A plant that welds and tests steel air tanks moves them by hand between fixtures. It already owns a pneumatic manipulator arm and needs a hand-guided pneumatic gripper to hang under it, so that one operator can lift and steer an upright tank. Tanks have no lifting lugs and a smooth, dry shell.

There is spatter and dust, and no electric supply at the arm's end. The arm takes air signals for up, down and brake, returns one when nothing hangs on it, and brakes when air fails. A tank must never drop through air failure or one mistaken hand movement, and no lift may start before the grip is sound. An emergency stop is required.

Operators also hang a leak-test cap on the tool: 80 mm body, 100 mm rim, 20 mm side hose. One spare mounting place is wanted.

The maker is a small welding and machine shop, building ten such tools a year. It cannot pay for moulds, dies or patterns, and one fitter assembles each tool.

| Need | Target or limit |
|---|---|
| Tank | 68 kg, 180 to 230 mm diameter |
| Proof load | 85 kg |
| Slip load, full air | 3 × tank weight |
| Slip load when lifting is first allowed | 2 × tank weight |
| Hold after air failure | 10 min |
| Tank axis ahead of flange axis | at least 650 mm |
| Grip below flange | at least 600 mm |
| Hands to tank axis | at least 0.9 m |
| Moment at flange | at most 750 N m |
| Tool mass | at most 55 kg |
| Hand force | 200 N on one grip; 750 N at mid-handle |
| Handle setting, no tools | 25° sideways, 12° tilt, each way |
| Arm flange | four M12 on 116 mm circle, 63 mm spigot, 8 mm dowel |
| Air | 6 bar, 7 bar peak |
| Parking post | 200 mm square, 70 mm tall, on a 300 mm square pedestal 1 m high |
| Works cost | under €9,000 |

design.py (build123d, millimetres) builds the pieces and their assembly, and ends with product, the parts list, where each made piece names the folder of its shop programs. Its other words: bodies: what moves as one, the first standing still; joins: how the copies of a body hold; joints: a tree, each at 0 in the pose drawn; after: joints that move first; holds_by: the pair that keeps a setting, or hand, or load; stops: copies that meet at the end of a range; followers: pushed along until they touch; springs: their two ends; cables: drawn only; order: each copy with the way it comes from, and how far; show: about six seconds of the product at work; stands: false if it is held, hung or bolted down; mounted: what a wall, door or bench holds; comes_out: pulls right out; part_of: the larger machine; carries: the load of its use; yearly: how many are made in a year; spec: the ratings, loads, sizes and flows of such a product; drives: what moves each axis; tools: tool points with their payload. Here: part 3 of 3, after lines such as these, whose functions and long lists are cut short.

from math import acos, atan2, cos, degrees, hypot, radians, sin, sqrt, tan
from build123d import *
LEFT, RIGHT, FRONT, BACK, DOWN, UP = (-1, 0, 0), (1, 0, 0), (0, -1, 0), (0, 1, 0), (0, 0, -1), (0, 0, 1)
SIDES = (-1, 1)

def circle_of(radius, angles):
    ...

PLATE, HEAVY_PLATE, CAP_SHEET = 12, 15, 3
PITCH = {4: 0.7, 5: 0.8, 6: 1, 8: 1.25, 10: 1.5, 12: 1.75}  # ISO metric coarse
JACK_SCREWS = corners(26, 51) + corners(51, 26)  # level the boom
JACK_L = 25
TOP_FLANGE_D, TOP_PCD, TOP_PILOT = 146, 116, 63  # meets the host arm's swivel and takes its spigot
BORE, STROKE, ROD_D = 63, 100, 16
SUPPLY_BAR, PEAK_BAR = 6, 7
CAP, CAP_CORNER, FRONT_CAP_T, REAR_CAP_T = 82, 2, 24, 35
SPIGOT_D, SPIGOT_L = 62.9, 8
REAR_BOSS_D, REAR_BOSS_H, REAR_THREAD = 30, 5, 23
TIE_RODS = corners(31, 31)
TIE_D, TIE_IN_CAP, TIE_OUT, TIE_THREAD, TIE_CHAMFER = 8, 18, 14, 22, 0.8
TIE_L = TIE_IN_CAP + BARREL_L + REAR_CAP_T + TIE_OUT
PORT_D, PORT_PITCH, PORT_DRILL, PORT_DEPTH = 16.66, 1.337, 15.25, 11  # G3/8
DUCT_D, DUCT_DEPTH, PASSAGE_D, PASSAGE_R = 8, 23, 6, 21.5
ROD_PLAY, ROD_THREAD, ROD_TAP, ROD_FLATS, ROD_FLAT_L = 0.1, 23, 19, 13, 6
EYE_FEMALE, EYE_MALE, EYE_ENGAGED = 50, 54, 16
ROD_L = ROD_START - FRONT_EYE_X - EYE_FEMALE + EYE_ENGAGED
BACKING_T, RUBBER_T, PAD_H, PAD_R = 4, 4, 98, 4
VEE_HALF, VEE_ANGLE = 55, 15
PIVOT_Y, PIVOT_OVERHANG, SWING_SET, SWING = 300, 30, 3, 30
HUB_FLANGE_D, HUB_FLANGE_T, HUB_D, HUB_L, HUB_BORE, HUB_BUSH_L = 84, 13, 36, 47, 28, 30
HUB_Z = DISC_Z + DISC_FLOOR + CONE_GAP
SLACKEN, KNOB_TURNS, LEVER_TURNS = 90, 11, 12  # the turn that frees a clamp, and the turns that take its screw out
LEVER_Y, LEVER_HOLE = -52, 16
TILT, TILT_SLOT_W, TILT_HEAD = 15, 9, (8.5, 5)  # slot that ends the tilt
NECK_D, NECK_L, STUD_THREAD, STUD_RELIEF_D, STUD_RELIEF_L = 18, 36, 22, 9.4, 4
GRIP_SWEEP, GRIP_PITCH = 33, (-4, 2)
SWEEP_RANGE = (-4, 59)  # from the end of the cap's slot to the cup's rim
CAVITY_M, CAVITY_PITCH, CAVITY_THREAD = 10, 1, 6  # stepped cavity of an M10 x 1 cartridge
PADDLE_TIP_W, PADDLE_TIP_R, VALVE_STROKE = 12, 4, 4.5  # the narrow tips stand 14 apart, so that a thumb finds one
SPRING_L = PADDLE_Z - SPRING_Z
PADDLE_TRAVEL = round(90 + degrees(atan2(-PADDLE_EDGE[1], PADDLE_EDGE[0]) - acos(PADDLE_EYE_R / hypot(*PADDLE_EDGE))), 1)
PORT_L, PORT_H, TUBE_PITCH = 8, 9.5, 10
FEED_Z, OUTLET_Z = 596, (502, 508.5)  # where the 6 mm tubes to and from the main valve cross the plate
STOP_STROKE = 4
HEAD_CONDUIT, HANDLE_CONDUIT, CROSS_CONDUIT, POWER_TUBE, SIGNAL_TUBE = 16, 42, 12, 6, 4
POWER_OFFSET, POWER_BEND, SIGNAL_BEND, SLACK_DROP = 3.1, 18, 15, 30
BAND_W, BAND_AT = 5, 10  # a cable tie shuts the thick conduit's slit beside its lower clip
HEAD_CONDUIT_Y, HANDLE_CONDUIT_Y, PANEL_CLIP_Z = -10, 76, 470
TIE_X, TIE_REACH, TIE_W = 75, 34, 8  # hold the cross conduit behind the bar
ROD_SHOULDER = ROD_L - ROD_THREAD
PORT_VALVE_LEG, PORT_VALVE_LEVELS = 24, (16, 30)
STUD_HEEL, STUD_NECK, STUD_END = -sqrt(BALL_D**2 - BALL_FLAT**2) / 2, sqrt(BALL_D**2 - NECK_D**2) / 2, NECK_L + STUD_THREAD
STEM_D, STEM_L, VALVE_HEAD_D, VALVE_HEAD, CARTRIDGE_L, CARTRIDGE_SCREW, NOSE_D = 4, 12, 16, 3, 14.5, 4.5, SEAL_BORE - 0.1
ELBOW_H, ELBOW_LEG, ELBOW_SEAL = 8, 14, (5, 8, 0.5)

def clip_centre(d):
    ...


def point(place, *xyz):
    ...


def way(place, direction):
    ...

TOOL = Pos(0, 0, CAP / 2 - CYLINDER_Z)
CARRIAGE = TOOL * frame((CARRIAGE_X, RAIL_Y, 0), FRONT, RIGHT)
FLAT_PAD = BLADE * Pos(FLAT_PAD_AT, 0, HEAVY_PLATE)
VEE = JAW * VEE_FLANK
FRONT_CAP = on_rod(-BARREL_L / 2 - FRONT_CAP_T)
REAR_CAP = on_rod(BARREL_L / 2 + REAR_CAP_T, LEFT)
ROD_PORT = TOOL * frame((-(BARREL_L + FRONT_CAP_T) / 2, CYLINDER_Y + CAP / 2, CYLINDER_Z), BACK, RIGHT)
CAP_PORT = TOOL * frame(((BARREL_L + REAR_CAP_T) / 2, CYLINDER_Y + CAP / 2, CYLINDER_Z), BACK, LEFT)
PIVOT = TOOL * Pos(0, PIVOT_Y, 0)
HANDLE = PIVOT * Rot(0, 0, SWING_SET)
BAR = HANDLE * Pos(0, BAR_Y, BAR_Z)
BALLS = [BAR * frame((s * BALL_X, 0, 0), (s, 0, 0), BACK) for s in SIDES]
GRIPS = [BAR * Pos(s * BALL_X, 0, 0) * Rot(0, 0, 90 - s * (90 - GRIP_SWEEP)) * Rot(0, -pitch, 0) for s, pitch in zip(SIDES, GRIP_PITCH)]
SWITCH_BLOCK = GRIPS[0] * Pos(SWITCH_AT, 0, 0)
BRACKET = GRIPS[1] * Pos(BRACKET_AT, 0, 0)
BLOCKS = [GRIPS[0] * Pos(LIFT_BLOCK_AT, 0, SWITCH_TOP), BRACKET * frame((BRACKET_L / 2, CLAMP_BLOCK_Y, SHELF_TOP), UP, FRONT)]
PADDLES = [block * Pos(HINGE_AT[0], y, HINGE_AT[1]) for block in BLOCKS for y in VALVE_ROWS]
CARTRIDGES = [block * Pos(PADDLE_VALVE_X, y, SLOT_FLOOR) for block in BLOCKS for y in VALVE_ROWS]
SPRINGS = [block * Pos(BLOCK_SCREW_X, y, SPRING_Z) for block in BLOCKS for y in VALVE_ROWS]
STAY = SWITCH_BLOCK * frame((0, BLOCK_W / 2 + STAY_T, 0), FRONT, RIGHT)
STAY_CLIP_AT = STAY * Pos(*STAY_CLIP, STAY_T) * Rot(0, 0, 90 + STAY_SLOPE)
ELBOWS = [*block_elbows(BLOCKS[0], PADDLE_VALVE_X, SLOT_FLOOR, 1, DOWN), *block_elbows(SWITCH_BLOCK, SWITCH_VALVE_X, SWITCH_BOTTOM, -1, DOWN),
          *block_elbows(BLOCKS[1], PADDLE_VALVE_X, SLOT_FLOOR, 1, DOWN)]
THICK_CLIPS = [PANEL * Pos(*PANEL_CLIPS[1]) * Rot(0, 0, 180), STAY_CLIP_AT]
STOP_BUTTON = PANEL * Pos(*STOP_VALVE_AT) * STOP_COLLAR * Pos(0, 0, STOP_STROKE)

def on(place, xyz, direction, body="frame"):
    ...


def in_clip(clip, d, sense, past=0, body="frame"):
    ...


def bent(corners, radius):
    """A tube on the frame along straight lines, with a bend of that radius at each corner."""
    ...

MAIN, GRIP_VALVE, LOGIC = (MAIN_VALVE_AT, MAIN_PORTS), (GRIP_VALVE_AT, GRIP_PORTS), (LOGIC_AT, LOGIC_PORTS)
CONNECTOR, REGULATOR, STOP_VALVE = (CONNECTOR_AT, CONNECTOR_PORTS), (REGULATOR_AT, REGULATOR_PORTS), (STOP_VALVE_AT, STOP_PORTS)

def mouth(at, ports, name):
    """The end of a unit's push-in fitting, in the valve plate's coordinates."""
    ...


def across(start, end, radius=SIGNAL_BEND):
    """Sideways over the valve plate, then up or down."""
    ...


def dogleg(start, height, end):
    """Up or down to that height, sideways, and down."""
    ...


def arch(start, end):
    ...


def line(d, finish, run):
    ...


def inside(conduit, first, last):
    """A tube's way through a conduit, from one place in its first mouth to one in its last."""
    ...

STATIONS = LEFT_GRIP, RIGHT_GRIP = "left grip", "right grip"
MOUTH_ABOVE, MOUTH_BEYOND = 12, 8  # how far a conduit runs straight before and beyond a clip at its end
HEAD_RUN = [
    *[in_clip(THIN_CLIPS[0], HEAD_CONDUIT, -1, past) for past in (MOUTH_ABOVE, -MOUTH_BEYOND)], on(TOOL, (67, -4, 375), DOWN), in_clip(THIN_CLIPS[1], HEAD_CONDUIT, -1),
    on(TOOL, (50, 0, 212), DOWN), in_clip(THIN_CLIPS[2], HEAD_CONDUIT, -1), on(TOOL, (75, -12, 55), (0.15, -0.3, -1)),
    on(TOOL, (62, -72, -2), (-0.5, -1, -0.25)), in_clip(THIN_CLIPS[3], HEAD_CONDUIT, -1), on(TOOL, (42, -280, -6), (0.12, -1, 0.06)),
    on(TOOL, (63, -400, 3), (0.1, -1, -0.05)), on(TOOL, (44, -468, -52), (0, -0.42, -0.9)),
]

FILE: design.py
HANDLE_RUN = [  # passes under the swing's axis, so that its length hardly changes
    *[in_clip(THICK_CLIPS[0], HANDLE_CONDUIT, 1, past) for past in (-MOUTH_ABOVE, MOUTH_BEYOND)], on(TOOL, (38, 74, 305), (-0.1, 0.2, -1)), on(TOOL, (43, 158, 145), (-0.08, 0.7, -0.8)),
    on(TOOL, (-16, 300, 72), (-0.55, 1, 0)),
    *[in_clip(THICK_CLIPS[1], HANDLE_CONDUIT, -1, past, LEFT_GRIP) for past in (BAND_AT, -MOUTH_BEYOND)],
]
CROSS_RUN = [on(BAR, xyz, heading, "handlebar") for xyz, heading in (  # both ends lie close to the balls' axes, so that the grips' sweep draws little tube
    ((-126, 44, -26), (1, -0.3, 0.9)), ((-TIE_X - TIE_W / 2, TIE_REACH, 0), RIGHT), ((TIE_X + TIE_W / 2, TIE_REACH, 0), RIGHT), ((104, TIE_REACH, -1), (1, 0, -0.15)),
    ((152, 26, -42), (0.55, 0, -1)))]


def head_tube(name, side, height, port):
    start = mouth(*MAIN, name)
    top = dogleg(start, height, Vector(HEAD_CONDUIT_Y + side * POWER_OFFSET, PANEL_CLIP_Z + MOUTH_ABOVE, start.Z))
    last, plug = HEAD_RUN[-1][0] + Vector(side * POWER_OFFSET, 0, 0), point(port, PORT_VALVE_LEG, 0, PORT_VALVE_LEVELS[0])
    return [*top, *inside(HEAD_RUN, top[-1][0], last), *bent([last, Vector(last.X, plug.Y, plug.Z), plug], POWER_BEND)]


LOWER_MOUTH = THICK_CLIPS[1] * Pos(clip_centre(HANDLE_CONDUIT) - Vector(0, MOUTH_BEYOND, 0))


def handle_tube(start, column, aside, high, way_on, k, body):
    """From a port into one of three columns in the thick conduit, out at that place in its lower mouth, and on into elbow k."""
    top = across(start, Vector(HANDLE_CONDUIT_Y + column * TUBE_PITCH, PANEL_CLIP_Z + MOUTH_ABOVE, start.Z))
    out = on(LOWER_MOUTH, (high, 0, aside), FRONT, LEFT_GRIP)
    return line(SIGNAL_TUBE, "yellow plastic", [*top, *inside(HANDLE_RUN, top[-1][0], out[0]), out, *way_on, on(ELBOWS[k], (ELBOW_LEG, 0, ELBOW_H), LEFT, body)])


def to_left_station(start, column, aside, high, k, *via):
    return handle_tube(start, column, aside, high, [on(GRIPS[0], *step, LEFT_GRIP) for step in via], k, LEFT_GRIP)


def to_right_station(start, column, aside, high, k, clock):
    """The three tubes lie round the middle of the cross conduit, each at its own angle, and hang in a slack loop at both of its ends."""
    (side, up), = circle_of(0.6 * SIGNAL_TUBE, [clock])
    run = [on(BAR, (-166, 44, -78), (0.7, 1, 0.1), "handlebar"), *CROSS_RUN]
    crossing = [(p + n * side + n.cross(h) * up, h, body) for p, h, body in run for n in [h.cross(way(BAR, UP)).normalized()]]
    return handle_tube(start, column, aside, high, [*crossing, on(ELBOWS[k], (ELBOW_LEG + SLACK_DROP, 0, ELBOW_H), LEFT, RIGHT_GRIP)], k, RIGHT_GRIP)


# Air: 6 bar, dry, from the host arm; there is nothing electric. The host's lines end at the regulator's inlet and at the air connector.
# Supply: 8 mm socket -> lockout regulator -> stop valve -> main valve and all three valve blocks. The lockout or the stop button
#   vents them all, and the host arm's brake, which air holds off, sets.
# Power: main valve (5/3, its springs centre it with A and B vented) -> two 6 mm tubes in the thin conduit. A stroke takes 2 litres of free air.
#   A, metered in -> lock valve (pilot check) -> rod side, closes. B -> speed control, metered in -> cap side, opens, and pilots the check.
#   The jaw closes on about 0.5 bar, stops when the paddle is let go, and stays where it is when the air returns.
#   If the air is cut, the check keeps the tank gripped until its bleed button is pressed.
# Signals, 4 mm: the grip valve gives "gripped" once line A holds 5 bar; the host arm gives "unloaded" while no load hangs on the tool.
#   The logic valve makes   shut = close paddle OR gripped,   open = release paddle AND release button AND unloaded,
#   and for the host arm    lift = up paddle AND gripped.   Down and brake go straight to the host arm.
cables = [
    line(HEAD_CONDUIT, "black plastic", HEAD_RUN),
    line(HANDLE_CONDUIT, "black plastic", HANDLE_RUN),
    line(CROSS_CONDUIT, "black plastic", CROSS_RUN),
    line(POWER_TUBE, "black plastic", across(mouth(*REGULATOR, "out"), mouth(*STOP_VALVE, "supply"), POWER_BEND)),
    line(POWER_TUBE, "black plastic", dogleg(mouth(*STOP_VALVE, "P"), FEED_Z, mouth(*MAIN, "P"))),
    line(POWER_TUBE, "black plastic", head_tube("A", -1, OUTLET_Z[0], ROD_PORT)),
    line(POWER_TUBE, "black plastic", head_tube("B", 1, OUTLET_Z[1], CAP_PORT)),
    line(SIGNAL_TUBE, "black plastic", bent([point(port, PORT_VALVE_LEG, 0, PORT_VALVE_LEVELS[1]) for port in (CAP_PORT, ROD_PORT)], 0)),
    line(SIGNAL_TUBE, "yellow plastic", arch(mouth(*MAIN, "tap"), mouth(*GRIP_VALVE, "sense"))),
    line(SIGNAL_TUBE, "yellow plastic", arch(mouth(*GRIP_VALVE, "gripped"), mouth(*LOGIC, "gripped"))),
    *[line(SIGNAL_TUBE, "yellow plastic", arch(mouth(*LOGIC, name), mouth(*MAIN, name))) for name in ("shut", "open")],
    *[line(SIGNAL_TUBE, "yellow plastic", across(mouth(*LOGIC, name), mouth(*CONNECTOR, name))) for name in ("lift", "unloaded")],
    to_left_station(mouth(*LOGIC, "up"), 0, 3, 12, 0, ((32, -13, -20), UP)),
    to_left_station(mouth(*CONNECTOR, "down"), 0, -7, 11, 1, ((32, 13, -20), UP)),
    to_left_station(mouth(*STOP_VALVE, "lift"), 1, 11, 8, 2, ((50, -31, -32), (0.8, -0.3, 1))),  # supply of the lift paddles
    to_left_station(mouth(*LOGIC, "button"), -1, -1, -11, 3),
    to_left_station(mouth(*CONNECTOR, "brake"), 0, -10, -10, 4),
    to_left_station(mouth(*STOP_VALVE, "switch"), 1, 10, 2, 5, ((45, -24, -56), (1, -0.4, -0.3))),  # supply of the switch block
    to_right_station(mouth(*LOGIC, "close"), -1, 14, -4, 6, 90),
    to_right_station(mouth(*LOGIC, "release"), -1, 11, -9, 7, 330),
    to_right_station(mouth(*STOP_VALVE, "clamp"), 1, 6, -12, 8, 210),  # supply of the clamp paddles
]

# ---------------------------------------------------------------- product
YELLOW, BLACK, ANODISED = "#e3b90f paint", "black paint", "black anodised"
STEEL, STRONG_STEEL, ALUMINIUM = "mild steel S235", "structural steel S355", "aluminium 6061-T6"
GUIDE = "linear roller guide size 35, flanged carriage on a 273 rail"
CYLINDER = "tie-rod air cylinder 63 bore, 100 stroke, honed barrel, end bumpers, G3/8 ports, 10 bar"
PADDLE_VALVE = "3/2 stem cartridge valve M10x1, spring return, 10 bar"
ELBOW_FITTING = "push-in swivel elbow M5 with sealing washer, 4 mm tube"
STOP_UNIT = "3/2 emergency stop valve, latching mushroom button, vents its outlets, push-in ports, 10 bar"


def made(name, material, finish, **more):
    return {name: {"folder": name.lower().replace(" ", "_"), "material": material, "finish": finish, **more}}


def standard(names, size, finish="blackened steel"):
    return {name: {"bought": size, "finish": finish} for name in names.split(", ")}


def bought(name, what, material, finish, grams, **more):
    return {name: {"bought": what, "material": material, "finish": finish, "grams": grams, **more}}


def thread(male, d, start, end, pitch=None):
    return {"male": male, "d": d, "pitch": pitch or PITCH[d], "from": list(start), "to": list(end)}


def copies(name, last, first=1):
    return [f"{name}-{k}" for k in range(first, last + 1)]


def joined(kind, one, *others):
    return [[other, one, kind] for other in others]


def put(names, direction=None, travel=0, place=TOOL, **more):
    step = {"put": [names] if isinstance(names, str) else names, **more}
    return step | ({"from": list(way(place, direction)), "travel": travel} if direction else {})


def group(name, *steps):
    return {"group": name, "steps": list(steps)}


def port_thread(thickness):
    return thread(False, PORT_D, (CAP / 2, 0, thickness / 2), (CAP / 2 - PORT_DEPTH, 0, thickness / 2), PORT_PITCH)


PORT_THREAD = [thread(True, PORT_D, (0, 0, 0), (0, 0, -9), PORT_PITCH)]
CARTRIDGE_THREAD = [thread(True, CAVITY_M, (0, 0, 0), (0, 0, -CARTRIDGE_SCREW), CAVITY_PITCH)]
WELDED = ("Column, Top flange, Foot flange, Mounting pad, Boom, Boom cap, Boom pad, Boom plate, Beam, Beam cap, Head plate, Beam plate, Rail seat, "
          "Drive plate, Blade, Rib, Boss, Fixed jaw, Cylinder ear, Arm plate, Inner arm, Arm cap, Pivot disc, Pivot pin, Pivot hub, Pivot tongue, Outer arm")
pieces = {}

for entry in (
    *[made(name, STEEL, YELLOW) for name in WELDED.split(", ")],
    *[made(name, STRONG_STEEL, YELLOW) for name in ("Dock loop", "Knob collar")],
    made("Ring holder", STRONG_STEEL, "zinc steel"),
    made("Conduit stay", STRONG_STEEL, BLACK),
    made("Valve plate", "aluminium 5052-H32", ANODISED),
    *[made(name, STEEL, "zinc steel") for name in ("Flat backing", "Vee backing")],
    *[made(name, "rubber NBR", "black rubber") for name in ("Flat pad", "Vee pad")],
    made("Friction washer", "phenolic laminate", "brown plastic"),
    made("Bar clamp", "aluminium 7075-T6", "#55565a anodised"),
    made("Cross bar", STEEL, "blackened steel"),
    made("Ball stud", "alloy steel 42CrMo4", "blackened steel", threads=[thread(True, 12, (0, 0, STUD_END), (0, 0, NECK_L + STUD_RELIEF_L))]),
    made("Grip bar", ALUMINIUM, ANODISED, threads=[thread(False, 12, (0, 0, 0), (0, 0, STUD_THREAD + 3))]),
    *[made(name, ALUMINIUM, ANODISED) for name in ("Ball cup", "Ball cap", "Switch block", "Block bracket", "Paddle block")],
    made("Paddle spring", "stainless steel 304", "stainless steel"),
    made("Paddle", "stainless steel 420", "stainless steel"),
    standard("Front eye bolt", "ISO4762 M12x35"),
    standard("Rear eye bolt", "ISO4762 M12x30"),
    standard("Foot bolt, Head bolt", "ISO4762 M10x25"),
    standard("Swing stop", "ISO4762 M8x35"),
    standard("Rail screw", "ISO4762 M8x30"),
    standard("Carriage screw, Jaw screw", "ISO4762 M8x25"),
    standard("Arm screw", "ISO4762 M8x20"),
    standard("Tang screw", "ISO4762 M6x16"),
    standard("Block screw", "ISO4762 M5x16"),
    standard("Ball screw", "ISO4762 M4x20"),
    standard("Unit screw", "ISO4762 M4x10"),
    standard("Tilt stop, Hub keeper", "ISO4762 M5x8"),
    standard("Ring screw", "ISO7380 M4x10", "zinc steel"),
    standard("Stay screw", "ISO7380 M5x12"),
    standard("Clip screw, Plate screw", "ISO7380 M4x10"),
    standard("Flat pad screw, Vee pad screw", "ISO10642 M4x12"),
    standard("Jack screw", "ISO4026 M8x25"),
    standard("Set screw", "ISO4026 M6x10"),
    standard("Bracket screw", "ISO4026 M6x8"),
    standard("Jack nut", "ISO4032 M8"),
    standard("Jam nut", "ISO4035 M12", "zinc steel"),
    standard("Foot washer, Head washer", "ISO7089 M10"),
    standard("Head dowel, Jaw dowel", "ISO2338 8x20"),
    standard("Paddle pin", "ISO2338 6x50", "steel"),
    standard("Head O-ring", "ORING 12x1", "black rubber"),
    standard("Nose O-ring", "ORING 5.5x1", "black rubber"),
    bought("Middle screw", "low head cap screw DIN 6912 M8x20", "alloy steel 42CrMo4", "blackened steel", 11, threads=[thread(True, 8, (0, 0, 0), (0, 0, -20))]),
    bought("Cup pin", "spring pin ISO 8752 5x50", "spring steel", "blackened steel", 5),
    bought("Eye washer", "washer ISO 7092 M12", STEEL, "zinc steel", 3),
    bought("Thrust bearing", "needle thrust bearing AXK 1024 with two washers", "bearing steel 100Cr6", "steel", 9),
    bought("Rail", GUIDE, "bearing steel 100Cr6", "steel", 1670),
    bought("Carriage", GUIDE, "bearing steel 100Cr6", "steel", 1610),
    bought("Carriage end", GUIDE, "acetal (POM)", "#1f3328 plastic", 70),
    bought("Barrel", CYLINDER, ALUMINIUM, "#66655e anodised", 296),
    bought("Front cap", CYLINDER, ALUMINIUM, ANODISED, 420, threads=[port_thread(FRONT_CAP_T), *[thread(False, TIE_D, (x, y, FRONT_CAP_T), (x, y, 0)) for x, y in TIE_RODS]]),
    bought("Rear cap", CYLINDER, ALUMINIUM, ANODISED, 665, threads=[port_thread(REAR_CAP_T), thread(False, 12, (0, 0, -REAR_BOSS_H), (0, 0, REAR_THREAD - REAR_BOSS_H))]),
    bought("Rod bush", CYLINDER, "phosphor bronze", "bronze", 128),
    bought("Piston", CYLINDER, ALUMINIUM, "aluminium", 210),
    bought("Piston rod", CYLINDER, "steel C45", "chrome", 258, threads=[thread(True, 12, (0, 0, ROD_L), (0, 0, ROD_SHOULDER)), thread(False, 8, (0, 0, 0), (0, 0, ROD_TAP))]),
    bought("Piston screw", CYLINDER, "alloy steel 42CrMo4", "blackened steel", 16, threads=[thread(True, 8, (0, 0, 0), (0, 0, -25))]),
    bought("Tie rod", CYLINDER, "stainless steel 303", "stainless steel", 86, threads=[thread(True, TIE_D, (0, 0, z), (0, 0, abs(z - TIE_THREAD))) for z in (0, TIE_L)]),
    bought("Tie nut", CYLINDER, STEEL, "zinc steel", 5, threads=[thread(False, TIE_D, (0, 0, 0), (0, 0, 6.8))]),
    bought("Tie washer", CYLINDER, STEEL, "zinc steel", 2),
    *[bought(name, CYLINDER, "TPU", "#2f62b5 rubber", grams) for name, grams in (("Piston seal", 4), ("Rod seal", 1), ("Bumper", 2))],
    *[bought(name, CYLINDER, "rubber NBR", "black rubber", 1) for name in ("Wiper", "Cap O-ring", "Bush O-ring", "Piston O-ring")],
    bought("Wear ring", CYLINDER, "PTFE", "white plastic", 3),
    bought("Magnet band", CYLINDER, "rubber NBR", "dark grey rubber", 8),
    bought("Front rod end", "rod end ISO 12240-4 size 12, female M12", "steel C45", "zinc steel", 115, threads=[thread(False, 12, (EYE_FEMALE, 0, 0), (28, 0, 0))]),
    bought("Rear rod end", "rod end ISO 12240-4 size 12, male M12", "steel C45", "zinc steel", 90, threads=[thread(True, 12, (EYE_MALE, 0, 0), (21, 0, 0))]),
    bought("Lock valve", "pilot-operated check valve G3/8 with manual bleed, 6 mm push-in, 10 bar", "brass C360", "chrome", 95, threads=PORT_THREAD),
    bought("Speed control", "meter-in throttle G3/8, 6 mm push-in with 4 mm branch, 10 bar", "brass C360", "chrome", 65, threads=PORT_THREAD),
    bought("Pivot bush", "wrapped plain bearing 25x28x30", "phosphor bronze", "bronze", 32),
    bought("Tee knob", "T-knob 72 with stud M10x30", "PA6-GF30", "black plastic", 65, threads=[thread(True, 10, (0, 0, 0), (0, 0, -30))]),
    bought("Clamp lever", "adjustable clamping lever with stud M8x30", "zinc", "dark grey paint", 85, threads=[thread(True, 8, (0, 0, 0), (0, 0, -30))]),
    bought("Grip", "rubber handle grip 22x30x125", "rubber EPDM", "black rubber", 50),
    bought("Paddle valve", PADDLE_VALVE, "brass C360", "brass", 10, threads=CARTRIDGE_THREAD),
    bought("Valve stem", PADDLE_VALVE, "stainless steel 303", "stainless steel", 1),
    bought("Release button", "3/2 push-button cartridge valve M10x1, 10 bar", "brass C360", "blackened steel", 17, threads=CARTRIDGE_THREAD),
    bought("Brake toggle", "3/2 toggle cartridge valve M10x1, 10 bar", "brass C360", "steel", 22, threads=CARTRIDGE_THREAD),
    bought("Elbow", ELBOW_FITTING, "brass C360", "chrome", 6, threads=[thread(True, 5, (0, 0, 0), (0, 0, -4))]),
    bought("Elbow seal", ELBOW_FITTING, "PA6", "black plastic", 0.1),
    bought("Main valve", "5/3 double air-pilot valve, spring centred to exhaust, with meter-in throttle, push-in ports and silencers, 10 bar", ALUMINIUM, "aluminium", 130),
    bought("Regulator", "lockout regulator with gauge, 0.5 to 7 bar", ALUMINIUM, "dark grey plastic", 160),
    bought("Grip valve", "pressure sequence valve, set to 5 bar, push-in ports, 8 bar", ALUMINIUM, "aluminium", 90),
    bought("Logic valve", "pneumatic logic stack of three AND elements and one OR element, push-in ports, 8 bar", "acetal (POM)", "dark grey plastic", 150),
    bought("Stop valve", STOP_UNIT, ALUMINIUM, "aluminium", 120),
    bought("Stop button", STOP_UNIT, "PA6", "#c0281e plastic", 15),
    bought("Air connector", "keyed 4-way connector for 4 mm tube", ALUMINIUM, "aluminium", 100),
    bought("Conduit band", "cable tie 5 x 160", "PA6", "black plastic", 2, flexible=True),
    bought("Conduit tie", "stand-off cable tie 25 / 12", "PA6", "black plastic", 3, flexible=True),
    bought("Thin clip", "conduit clip 16", "PA6", "black plastic", 3),
    bought("Thick clip", "conduit clip 42", "PA6", "black plastic", 6),
):
    pieces |= entry

CLAMP_AREA = 3.1416 / 4 * (BORE**2 - ROD_D**2)
GRIP_NEWTONS, LOAD_NEWTONS = round(CLAMP_AREA * SUPPLY_BAR / 10), 667
PAD_FRICTION, SLIP_MARGIN = 0.6, 3
NEEDED_NEWTONS = round(SLIP_MARGIN * LOAD_NEWTONS / PAD_FRICTION / (1 + 1 / cos(radians(VEE_ANGLE))))
CYLINDER_CASE = ["Barrel-1", "Front cap-1", "Rear cap-1", "Rod bush-1", "Rod seal-1", "Bush O-ring-1", "Wiper-1", *copies("Cap O-ring", 2),
                 *[copy for name in ("Tie rod", "Tie washer", "Tie nut") for copy in copies(name, 4)]]
CYLINDER_OUTPUT = ["Piston-1", "Piston rod-1", "Piston screw-1", "Piston O-ring-1", "Wear ring-1", "Magnet band-1", *copies("Piston seal", 2), *copies("Bumper", 2)]
PADDLE_JOBS = {"up": LEFT_GRIP, "down": LEFT_GRIP, "close": RIGHT_GRIP, "release": RIGHT_GRIP}
PAD_MIDDLE = point(FLAT_PAD, 0, 0, BACKING_T + RUBBER_T)
VEE_MIDDLE = point(VEE, 0, 0, BACKING_T + RUBBER_T)
STUD_AXES = [way(ball, UP).cross(way(g, RIGHT)).normalized() for ball, g in zip(BALLS, GRIPS)]


def cartridge_group(k, *parts):
    """A cartridge gets its two O-rings before it is screwed in."""
    return group(f"cartridge {k}", put(list(parts)), *[put(f"{name} O-ring-{k}", in_place="opened") for name in ("Head", "Nose")])


def paddle_block_steps(k):
    block, pair = BLOCKS[k], (2 * k + 2, 2 * k + 1)
    return [
        put(f"Paddle block-{k + 1}", UP, 30, block),
        put(copies("Block screw", *pair), UP, 60, block),
        *[step for n in pair for step in (cartridge_group(n, f"Paddle valve-{n}", f"Valve stem-{n}"), put(f"@cartridge {n}", UP, 45, block))],
        put(copies("Paddle spring", *pair), UP, 35, block),
        put(copies("Paddle", *pair), UP, 30, block),
        put(copies("Paddle pin", *pair), BACK, 60, block),
    ]


def station(k):
    """What each grip carries, left or right."""
    return [f"{name}-{k}" for name in ("Ball stud", "Grip bar", "Grip", "Paddle block")] + [
        copy for name in ("Block screw", "Paddle valve", "Head O-ring", "Nose O-ring", "Paddle pin", "Paddle spring") for copy in copies(name, 2 * k, 2 * k - 1)]


def elbow_steps(*numbers):
    return [put([f"Elbow-{k}", f"Elbow seal-{k}"], UP, 10, ELBOWS[k - 1]) for k in numbers]


def ball_steps(k):
    ball, n = BALLS[k], k + 1
    swing = {"at": list(ball.position), "axis": list(STUD_AXES[k]), "angle": -way(ball, UP).get_angle(way(GRIPS[k], RIGHT))}
    return [
        put(f"Ball cup-{n}", UP, 40, ball),
        put(f"Cup pin-{n}", BACK, 60, ball),
        group(f"ball {n}", put(f"Ball cap-{n}"), put(f"Ball stud-{n}", DOWN, 70, ball, turn=swing)),
        put(f"@ball {n}", UP, 40, ball),
        put(copies("Ball screw", 3 * n, 3 * n - 2), UP, 35, ball),
        put(f"Grip bar-{n}", RIGHT, 30, GRIPS[k]),
    ]


product = {
    "name": "Pneumatic air tank clamp gripper",
    "yearly": 10,
    "part_of": "pneumatic manipulator arm",
    "stands": False,
    "mounted": ["Top flange-1"],
    "pieces": pieces,
    "bodies": {
        "frame": ["Column-1"],
        "jaw": ["Carriage-1", *copies("Carriage end", 2), "Drive plate-1", "Blade-1", *copies("Rib", 2), "Boss-1", "Flat backing-1", "Flat pad-1",
                *copies("Flat pad screw", 4), *copies("Middle screw", 2), *copies("Carriage screw", 4), *CYLINDER_OUTPUT,
                "Front rod end-1", "Jam nut-1", "Eye washer-1", "Front eye bolt-1"],
        "handle arm": ["Friction washer-1", "Pivot hub-1", "Pivot bush-1", "Pivot tongue-1", "Swing stop-1", "Hub keeper-1", "Outer arm-1", "Arm cap-2", "Bar clamp-1",
                       *copies("Tang screw", 4)],
        "stop button": ["Stop button-1"],
        "knob": ["Tee knob-1"],
        "lever": ["Clamp lever-1"],
        "handlebar": ["Cross bar-1", "Tilt stop-1", *copies("Ball screw", 6), *[copy for name in ("Ball cup", "Cup pin", "Ball cap", "Conduit tie") for copy in copies(name, 2)]],
        LEFT_GRIP: [*station(1), "Switch block-1", *copies("Set screw", 2), "Release button-1", "Brake toggle-1", *copies("Head O-ring", 6, 5),
                    *copies("Nose O-ring", 6, 5), *copies("Elbow", 6), *copies("Elbow seal", 6), "Conduit stay-1", *copies("Stay screw", 2),
                    "Thick clip-2", "Clip screw-6", "Conduit band-1"],
        RIGHT_GRIP: [*station(2), "Block bracket-1", *copies("Bracket screw", 2), *copies("Elbow", 9, 7), *copies("Elbow seal", 9, 7)],
        **{f"{job} paddle": [f"Paddle-{k}"] for k, job in enumerate(PADDLE_JOBS, 1)},
        **{f"{job} stem": [f"Valve stem-{k}"] for k, job in enumerate(PADDLE_JOBS, 1)},
    },
    "joins": [  # MIG fillets all round: legs of 3 on the handle arms and caps, 4 on column, boom and beam, 5 between plates; the dock loop has a butt seam
        *joined("weld", "Column-1", "Top flange-1", "Foot flange-1", *copies("Mounting pad", 2)),
        *joined("weld", "Boom-1", "Boom cap-1", "Boom pad-1", "Boom plate-1"),
        *joined("weld", "Boom cap-1", *copies("Dock loop", 2)),
        *joined("weld", "Dock loop-1", "Dock loop-2"),
        *joined("weld", "Beam-1", "Beam cap-1", "Head plate-1", "Beam plate-1", "Rail seat-1"),
        *joined("weld", "Drive plate-1", "Blade-1", "Boss-1", *copies("Rib", 2)),
        *joined("weld", "Blade-1", *copies("Rib", 2)),
        *joined("weld", "Fixed jaw-1", "Cylinder ear-1"),
        *joined("weld", "Inner arm-1", "Arm plate-1", "Arm cap-1", "Pivot disc-1", "Pivot pin-1"),
        *joined("weld", "Pivot tongue-1", "Pivot hub-1", "Outer arm-1"),
        *joined("weld", "Outer arm-1", "Arm cap-2"),
        *joined("glue", "Flat backing-1", "Flat pad-1"),
        *joined("glue", "Vee backing-1", "Vee pad-1"),
        *joined("glue", "Pivot hub-1", "Friction washer-1"),
        *[[screw, nut, "glue"] for screw, nut in (  # thread locker
            ("Front eye bolt-1", "Boss-1"), ("Rear eye bolt-1", "Cylinder ear-1"), ("Tilt stop-1", "Cross bar-1"),
            ("Hub keeper-1", "Pivot hub-1"), ("Ball stud-1", "Grip bar-1"), ("Ball stud-2", "Grip bar-2"), *[(screw, "Bar clamp-1") for screw in copies("Tang screw", 4)])],
        *joined("tie", "Cross bar-1", *copies("Conduit tie", 2)),
        *joined("press", "Head plate-1", *copies("Head dowel", 2)),
        *joined("press", "Beam plate-1", *copies("Jaw dowel", 2)),
        *joined("press", "Drive plate-1", "Boss-1"),
        *joined("press", "Front cap-1", "Rod bush-1"),
        *joined("press", "Pivot hub-1", "Pivot bush-1"),
        *[join for k in (1, 2) for join in (
            [f"Cup pin-{k}", f"Ball cup-{k}", "press"], [f"Cup pin-{k}", "Cross bar-1", "press"], [f"Grip-{k}", f"Grip bar-{k}", "press"],
            *joined("press", f"Paddle block-{k}", *copies("Paddle pin", 2 * k, 2 * k - 1)))],
    ],
    "joints": [
        {"name": "clamp", "type": "slide", "on": "frame", "moves": "jaw", "at": list(CARRIAGE.position), "axis": RIGHT, "range": [0, STROKE]},
        {"name": "stop", "type": "slide", "on": "frame", "moves": "stop button", "at": list(STOP_BUTTON.position), "axis": list(way(STOP_BUTTON, UP)),
         "range": [-STOP_STROKE, 0], "holds_by": ["Stop button-1", "Stop valve-1"]},
        {"name": "swing lock", "type": "screw", "on": "frame", "moves": "knob", "at": list(point(PIVOT, 0, 0, HUB_Z + HUB_L)), "axis": UP,
         "pitch": PITCH[10], "range": [0, 360 * KNOB_TURNS], "comes_out": True},
        {"name": "tilt lock", "type": "screw", "on": "handle arm", "moves": "lever", "at": list(point(BAR, 0, LEVER_Y, 0)), "axis": UP,
         "pitch": PITCH[8], "range": [0, 360 * LEVER_TURNS], "comes_out": True},
        {"name": "swing", "type": "hinge", "on": "frame", "moves": "handle arm", "at": list(point(PIVOT, 0, 0, HUB_Z)), "axis": UP,
         "range": [-SWING - SWING_SET, SWING - SWING_SET], "after": {"swing lock": SLACKEN}, "holds_by": ["Friction washer-1", "Pivot disc-1"]},
        {"name": "tilt", "type": "hinge", "on": "handle arm", "moves": "handlebar", "at": list(BAR.position), "axis": list(way(BAR, RIGHT)),
         "range": [-TILT, TILT], "after": {"tilt lock": SLACKEN}, "holds_by": ["Bar clamp-1", "Cross bar-1"]},
        # Each ball is freed with a key. Besides sweeping, it turns about its grip and leans 4 degrees; only the sweep is a joint
        *[{"name": body, "type": "hinge", "on": "handlebar", "moves": body, "at": list(ball.position), "axis": list(way(BAR, (0, 0, s))),
           "range": [end - GRIP_SWEEP for end in SWEEP_RANGE], "holds_by": [f"Ball cap-{k}", f"Ball stud-{k}"]}
          for k, (body, ball, s) in enumerate(zip(STATIONS, BALLS, SIDES), 1)],
        *[{"name": job, "type": "hinge", "on": PADDLE_JOBS[job], "moves": f"{job} paddle", "at": list(p.position), "axis": list(way(p, BACK)),
           "range": [0, PADDLE_TRAVEL]} for job, p in zip(PADDLE_JOBS, PADDLES)],
        *[{"name": f"{job} valve", "type": "slide", "on": PADDLE_JOBS[job], "moves": f"{job} stem", "at": list(p.position), "axis": list(way(p, UP)),
           "range": [-VALVE_STROKE, 0]} for job, p in zip(PADDLE_JOBS, CARTRIDGES)],
    ],
    "springs": [{"copy": f"Paddle spring-{k}", "from": [PADDLE_JOBS[job], list(p.position)], "to": [f"{job} paddle", list(point(p, 0, 0, SPRING_L))]}
                for k, (job, p) in enumerate(zip(PADDLE_JOBS, SPRINGS), 1)],
    "followers": [{"joint": f"{job} valve", "between": [f"Valve stem-{k}", f"Paddle-{k}"], "toward": 1} for k, job in enumerate(PADDLE_JOBS, 1)],
    "stops": [
        {"joint": "clamp", "at": 0, "between": ["Bumper-1", "Rod bush-1"]},
        {"joint": "clamp", "at": STROKE, "between": ["Bumper-2", "Rear cap-1"]},
        *[{"joint": "swing", "at": s * SWING - SWING_SET, "between": ["Swing stop-1", "Pivot disc-1"]} for s in SIDES],
        *[{"joint": "tilt", "at": s * TILT, "between": ["Tilt stop-1", "Bar clamp-1"]} for s in SIDES],
        *[{"joint": body, "at": end - GRIP_SWEEP, "between": [f"Ball stud-{k}", f"{name}-{k}"]} for k, body in enumerate(STATIONS, 1)
          for end, name in zip(SWEEP_RANGE, ("Ball cap", "Ball cup"))],
        *[{"joint": job, "at": at, "between": [f"Paddle-{k + 1}", other]} for k, job in enumerate(PADDLE_JOBS)
          for at, other in ((0, f"Paddle pin-{k // 2 * 2 + 2}"), (PADDLE_TRAVEL, f"Paddle block-{k // 2 + 1}"))],
    ],
    "drives": [{"joint": "clamp", "by": ["Barrel-1", "Piston-1"], "rated": GRIP_NEWTONS, "peak": round(CLAMP_AREA * PEAK_BAR / 10), "speed": 80}],
    "tools": [{"on": "Vee pad-1", "at": list((PAD_MIDDLE + VEE_MIDDLE) / 2), "payload_kg": 68}],
    "carries": [{"on": ["Flat pad-1", "Vee pad-1"], "newtons": LOAD_NEWTONS}],
    "cables": cables,
    "order": [
        put("Column-1"),
        put("Foot flange-1", DOWN, 30),
        put("Top flange-1", UP, 30),
        put("Mounting pad-1", FRONT, 30),
        put("Mounting pad-2", BACK, 30),
        group("boom", put("Boom-1"), put("Boom plate-1", FRONT, 30), put("Boom cap-1", BACK, 30), put("Dock loop-1", BACK, 30), put("Dock loop-2", LEFT, 30),
              put("Boom pad-1", UP, 30)),
        put("@boom", DOWN, 40),
        put(copies("Foot washer", 4), UP, 20),
        put(copies("Foot bolt", 4), UP, 40),
        *[put(f"{name}-{k}", path=[(0, 0, JACK_L - PLATE + 2), list(Vector(x, y, 0).normalized() * 60)]) for name in ("Jack screw", "Jack nut")
          for k, (x, y) in enumerate(JACK_SCREWS, 1)],
        group("moving jaw", put("Drive plate-1"), put("Boss-1", BACK, 30), put("Blade-1", FRONT, 30), put(copies("Rib", 2), (1, -1, 0), 30),
              put("Flat backing-1", RIGHT, 20), put(copies("Flat pad screw", 4), RIGHT, 25), put("Flat pad-1", RIGHT, 20),
              put(["Carriage-1", *copies("Carriage end", 2)], BACK, 40), put(copies("Middle screw", 2), BACK, 60), put(copies("Carriage screw", 4), BACK, 35)),
        group("fixed jaw", put("Fixed jaw-1"), put("Cylinder ear-1", RIGHT, 30), put("Vee backing-1", LEFT, 30), put(copies("Vee pad screw", 4), UP, 25, VEE),
              put("Vee pad-1", LEFT, 30)),
        group("head", put("Beam-1"), put("Beam cap-1", LEFT, 30), put("Beam plate-1", RIGHT, 30), put("Head plate-1", BACK, 30), put("Rail seat-1", FRONT, 30),
              put(copies("Head dowel", 2), BACK, 30), put(copies("Jaw dowel", 2), RIGHT, 30),
              put("Rail-1", FRONT, 40), put(copies("Rail screw", 7), FRONT, 45),
              put("@moving jaw", LEFT, 180), put("@fixed jaw", RIGHT, 30), put(copies("Jaw screw", 4), RIGHT, 40)),
        put("@head", FRONT, 40),
        put(copies("Head washer", 4), BACK, 20),
        put(copies("Head bolt", 4), BACK, 35),
        group("cylinder", put(CYLINDER_CASE + CYLINDER_OUTPUT), put("Jam nut-1", LEFT, 35), put("Front rod end-1", LEFT, 30),
              group("rear eye", put("Rear rod end-1"), put("Jam nut-2", LEFT, 30)), put("@rear eye", RIGHT, 30), put(["Lock valve-1", "Speed control-1"], BACK, 20)),
        put("@cylinder", DOWN, 100),
        put(copies("Eye washer", 2), BACK, 20),
        put(["Front eye bolt-1", "Rear eye bolt-1"], BACK, 45),
        group("inner arm", put("Inner arm-1"), put("Arm plate-1", FRONT, 30), put("Arm cap-1", BACK, 30), put("Pivot pin-1", DOWN, 110), put("Pivot disc-1", UP, 70)),
        put("@inner arm", BACK, 30),
        put(copies("Arm screw", 2), BACK, 30),
        group("outer arm", put("Outer arm-1"), put("Arm cap-2", FRONT, 30, HANDLE), put("Pivot tongue-1", UP, 30), put("Pivot hub-1", DOWN, 60),
              put("Pivot bush-1", UP, 60), put("Friction washer-1", DOWN, 30), put("Bar clamp-1", BACK, 90, BAR), put(copies("Tang screw", 4), DOWN, 25), put("Clamp lever-1", UP, 45)),
        put("@outer arm", UP, 70),
        put("Swing stop-1", UP, 45),
        put("Hub keeper-1", BACK, 15, HANDLE),
        put("Knob collar-1", UP, 20),
        put("Thrust bearing-1", UP, 20),
        put("Tee knob-1", UP, 40),
        put("Cross bar-1", RIGHT, 200, BAR),
        put("Tilt stop-1", BACK, 20, BAR),
        *ball_steps(0),
        *ball_steps(1),
        group("left station", put("Switch block-1"), *elbow_steps(4, 5, 6),
              *[step for n, name in ((5, "Release button-1"), (6, "Brake toggle-1")) for step in (cartridge_group(n, name), put(f"@cartridge {n}", DOWN, 30, SWITCH_BLOCK))],
              *paddle_block_steps(0), *elbow_steps(1, 2, 3)),
        put("@left station", RIGHT, 260, GRIPS[0]),
        put(copies("Set screw", 2), FRONT, 20, SWITCH_BLOCK),
        put("Conduit stay-1", DOWN, 20, STAY),
        put(copies("Stay screw", 2), DOWN, 25, STAY),
        group("right station", put("Block bracket-1"), *paddle_block_steps(1), *elbow_steps(7, 8, 9)),
        put("@right station", RIGHT, 220, GRIPS[1]),
        put(copies("Bracket screw", 2), DOWN, 20, BRACKET),
        *[put(f"Grip-{k}", RIGHT, 160, g) for k, g in enumerate(GRIPS, 1)],
        put("Ring holder-1", LEFT, 30),
        put(copies("Ring screw", 2), LEFT, 20),
        put("Valve plate-1", RIGHT, 30),
        put(copies("Plate screw", 4), RIGHT, 20),
        put(["Main valve-1", "Regulator-1", "Logic valve-1", "Grip valve-1", "Air connector-1"], RIGHT, 20),
        put(["Stop valve-1", "Stop button-1"], RIGHT, 20),
        put(copies("Unit screw", 12), RIGHT, 80),
        put([*copies("Thin clip", 4), "Thick clip-1"], RIGHT, 20),
        put(copies("Clip screw", 5), RIGHT, 20),
        put("Thick clip-2", UP, 10, STAY_CLIP_AT),
        put("Clip screw-6", UP, 20, STAY_CLIP_AT),
        put([*copies("Conduit tie", 2), "Conduit band-1"], in_place="tied"),
    ],
    "show": [
        {"move": {"close": PADDLE_TRAVEL}, "seconds": 0.2},
        {"move": {"clamp": STROKE}, "seconds": 1.3},
        {"move": {"close": 0, "up": PADDLE_TRAVEL}, "seconds": 0.3},
        {"move": {"up": 0, "down": PADDLE_TRAVEL}, "seconds": 0.3},
        {"move": {"down": 0, "release": PADDLE_TRAVEL}, "seconds": 0.3},
        {"move": {"clamp": 0}, "seconds": 1.3},
        {"move": {"release": 0, "swing lock": SLACKEN, "tilt lock": SLACKEN}, "seconds": 0.3},
        {"move": {"swing": -SWING, "tilt": TILT}, "seconds": 1},
        {"move": {"swing": 0, "tilt": 0}, "seconds": 1},
        {"move": {"swing lock": 0, "tilt lock": 0}, "seconds": 0.3},
    ],
    "spec": {
        "grams": 42000,
        "mates": [["Top flange-1", f"PCD {TOP_PCD}"]],
        "work": [{"drive": "clamp", "by": "fluid", "out": "clamp", "travel": STROKE, "newtons": NEEDED_NEWTONS, "rated": GRIP_NEWTONS}],
        "flows": [{"of": "air", "bar": SUPPLY_BAR, "bore": 4, "in": list(point(port, PORT_VALVE_LEG - 2, 0, PORT_VALVE_LEVELS[0])), "out": list(point(cap, PASSAGE_R, 0, thickness + SPIGOT_L))}
                  for port, cap, thickness in ((ROD_PORT, FRONT_CAP, FRONT_CAP_T), (CAP_PORT, REAR_CAP, REAR_CAP_T))],
        "loads": [
            {"in": "Barrel-1", "bar": PEAK_BAR},
            {"on": "Flat pad-1", "newtons": GRIP_NEWTONS, "way": LEFT, "at": list(PAD_MIDDLE)},
            {"on": "Vee pad-1", "newtons": GRIP_NEWTONS, "way": RIGHT, "at": list(VEE_MIDDLE)},
        ],
    },
}
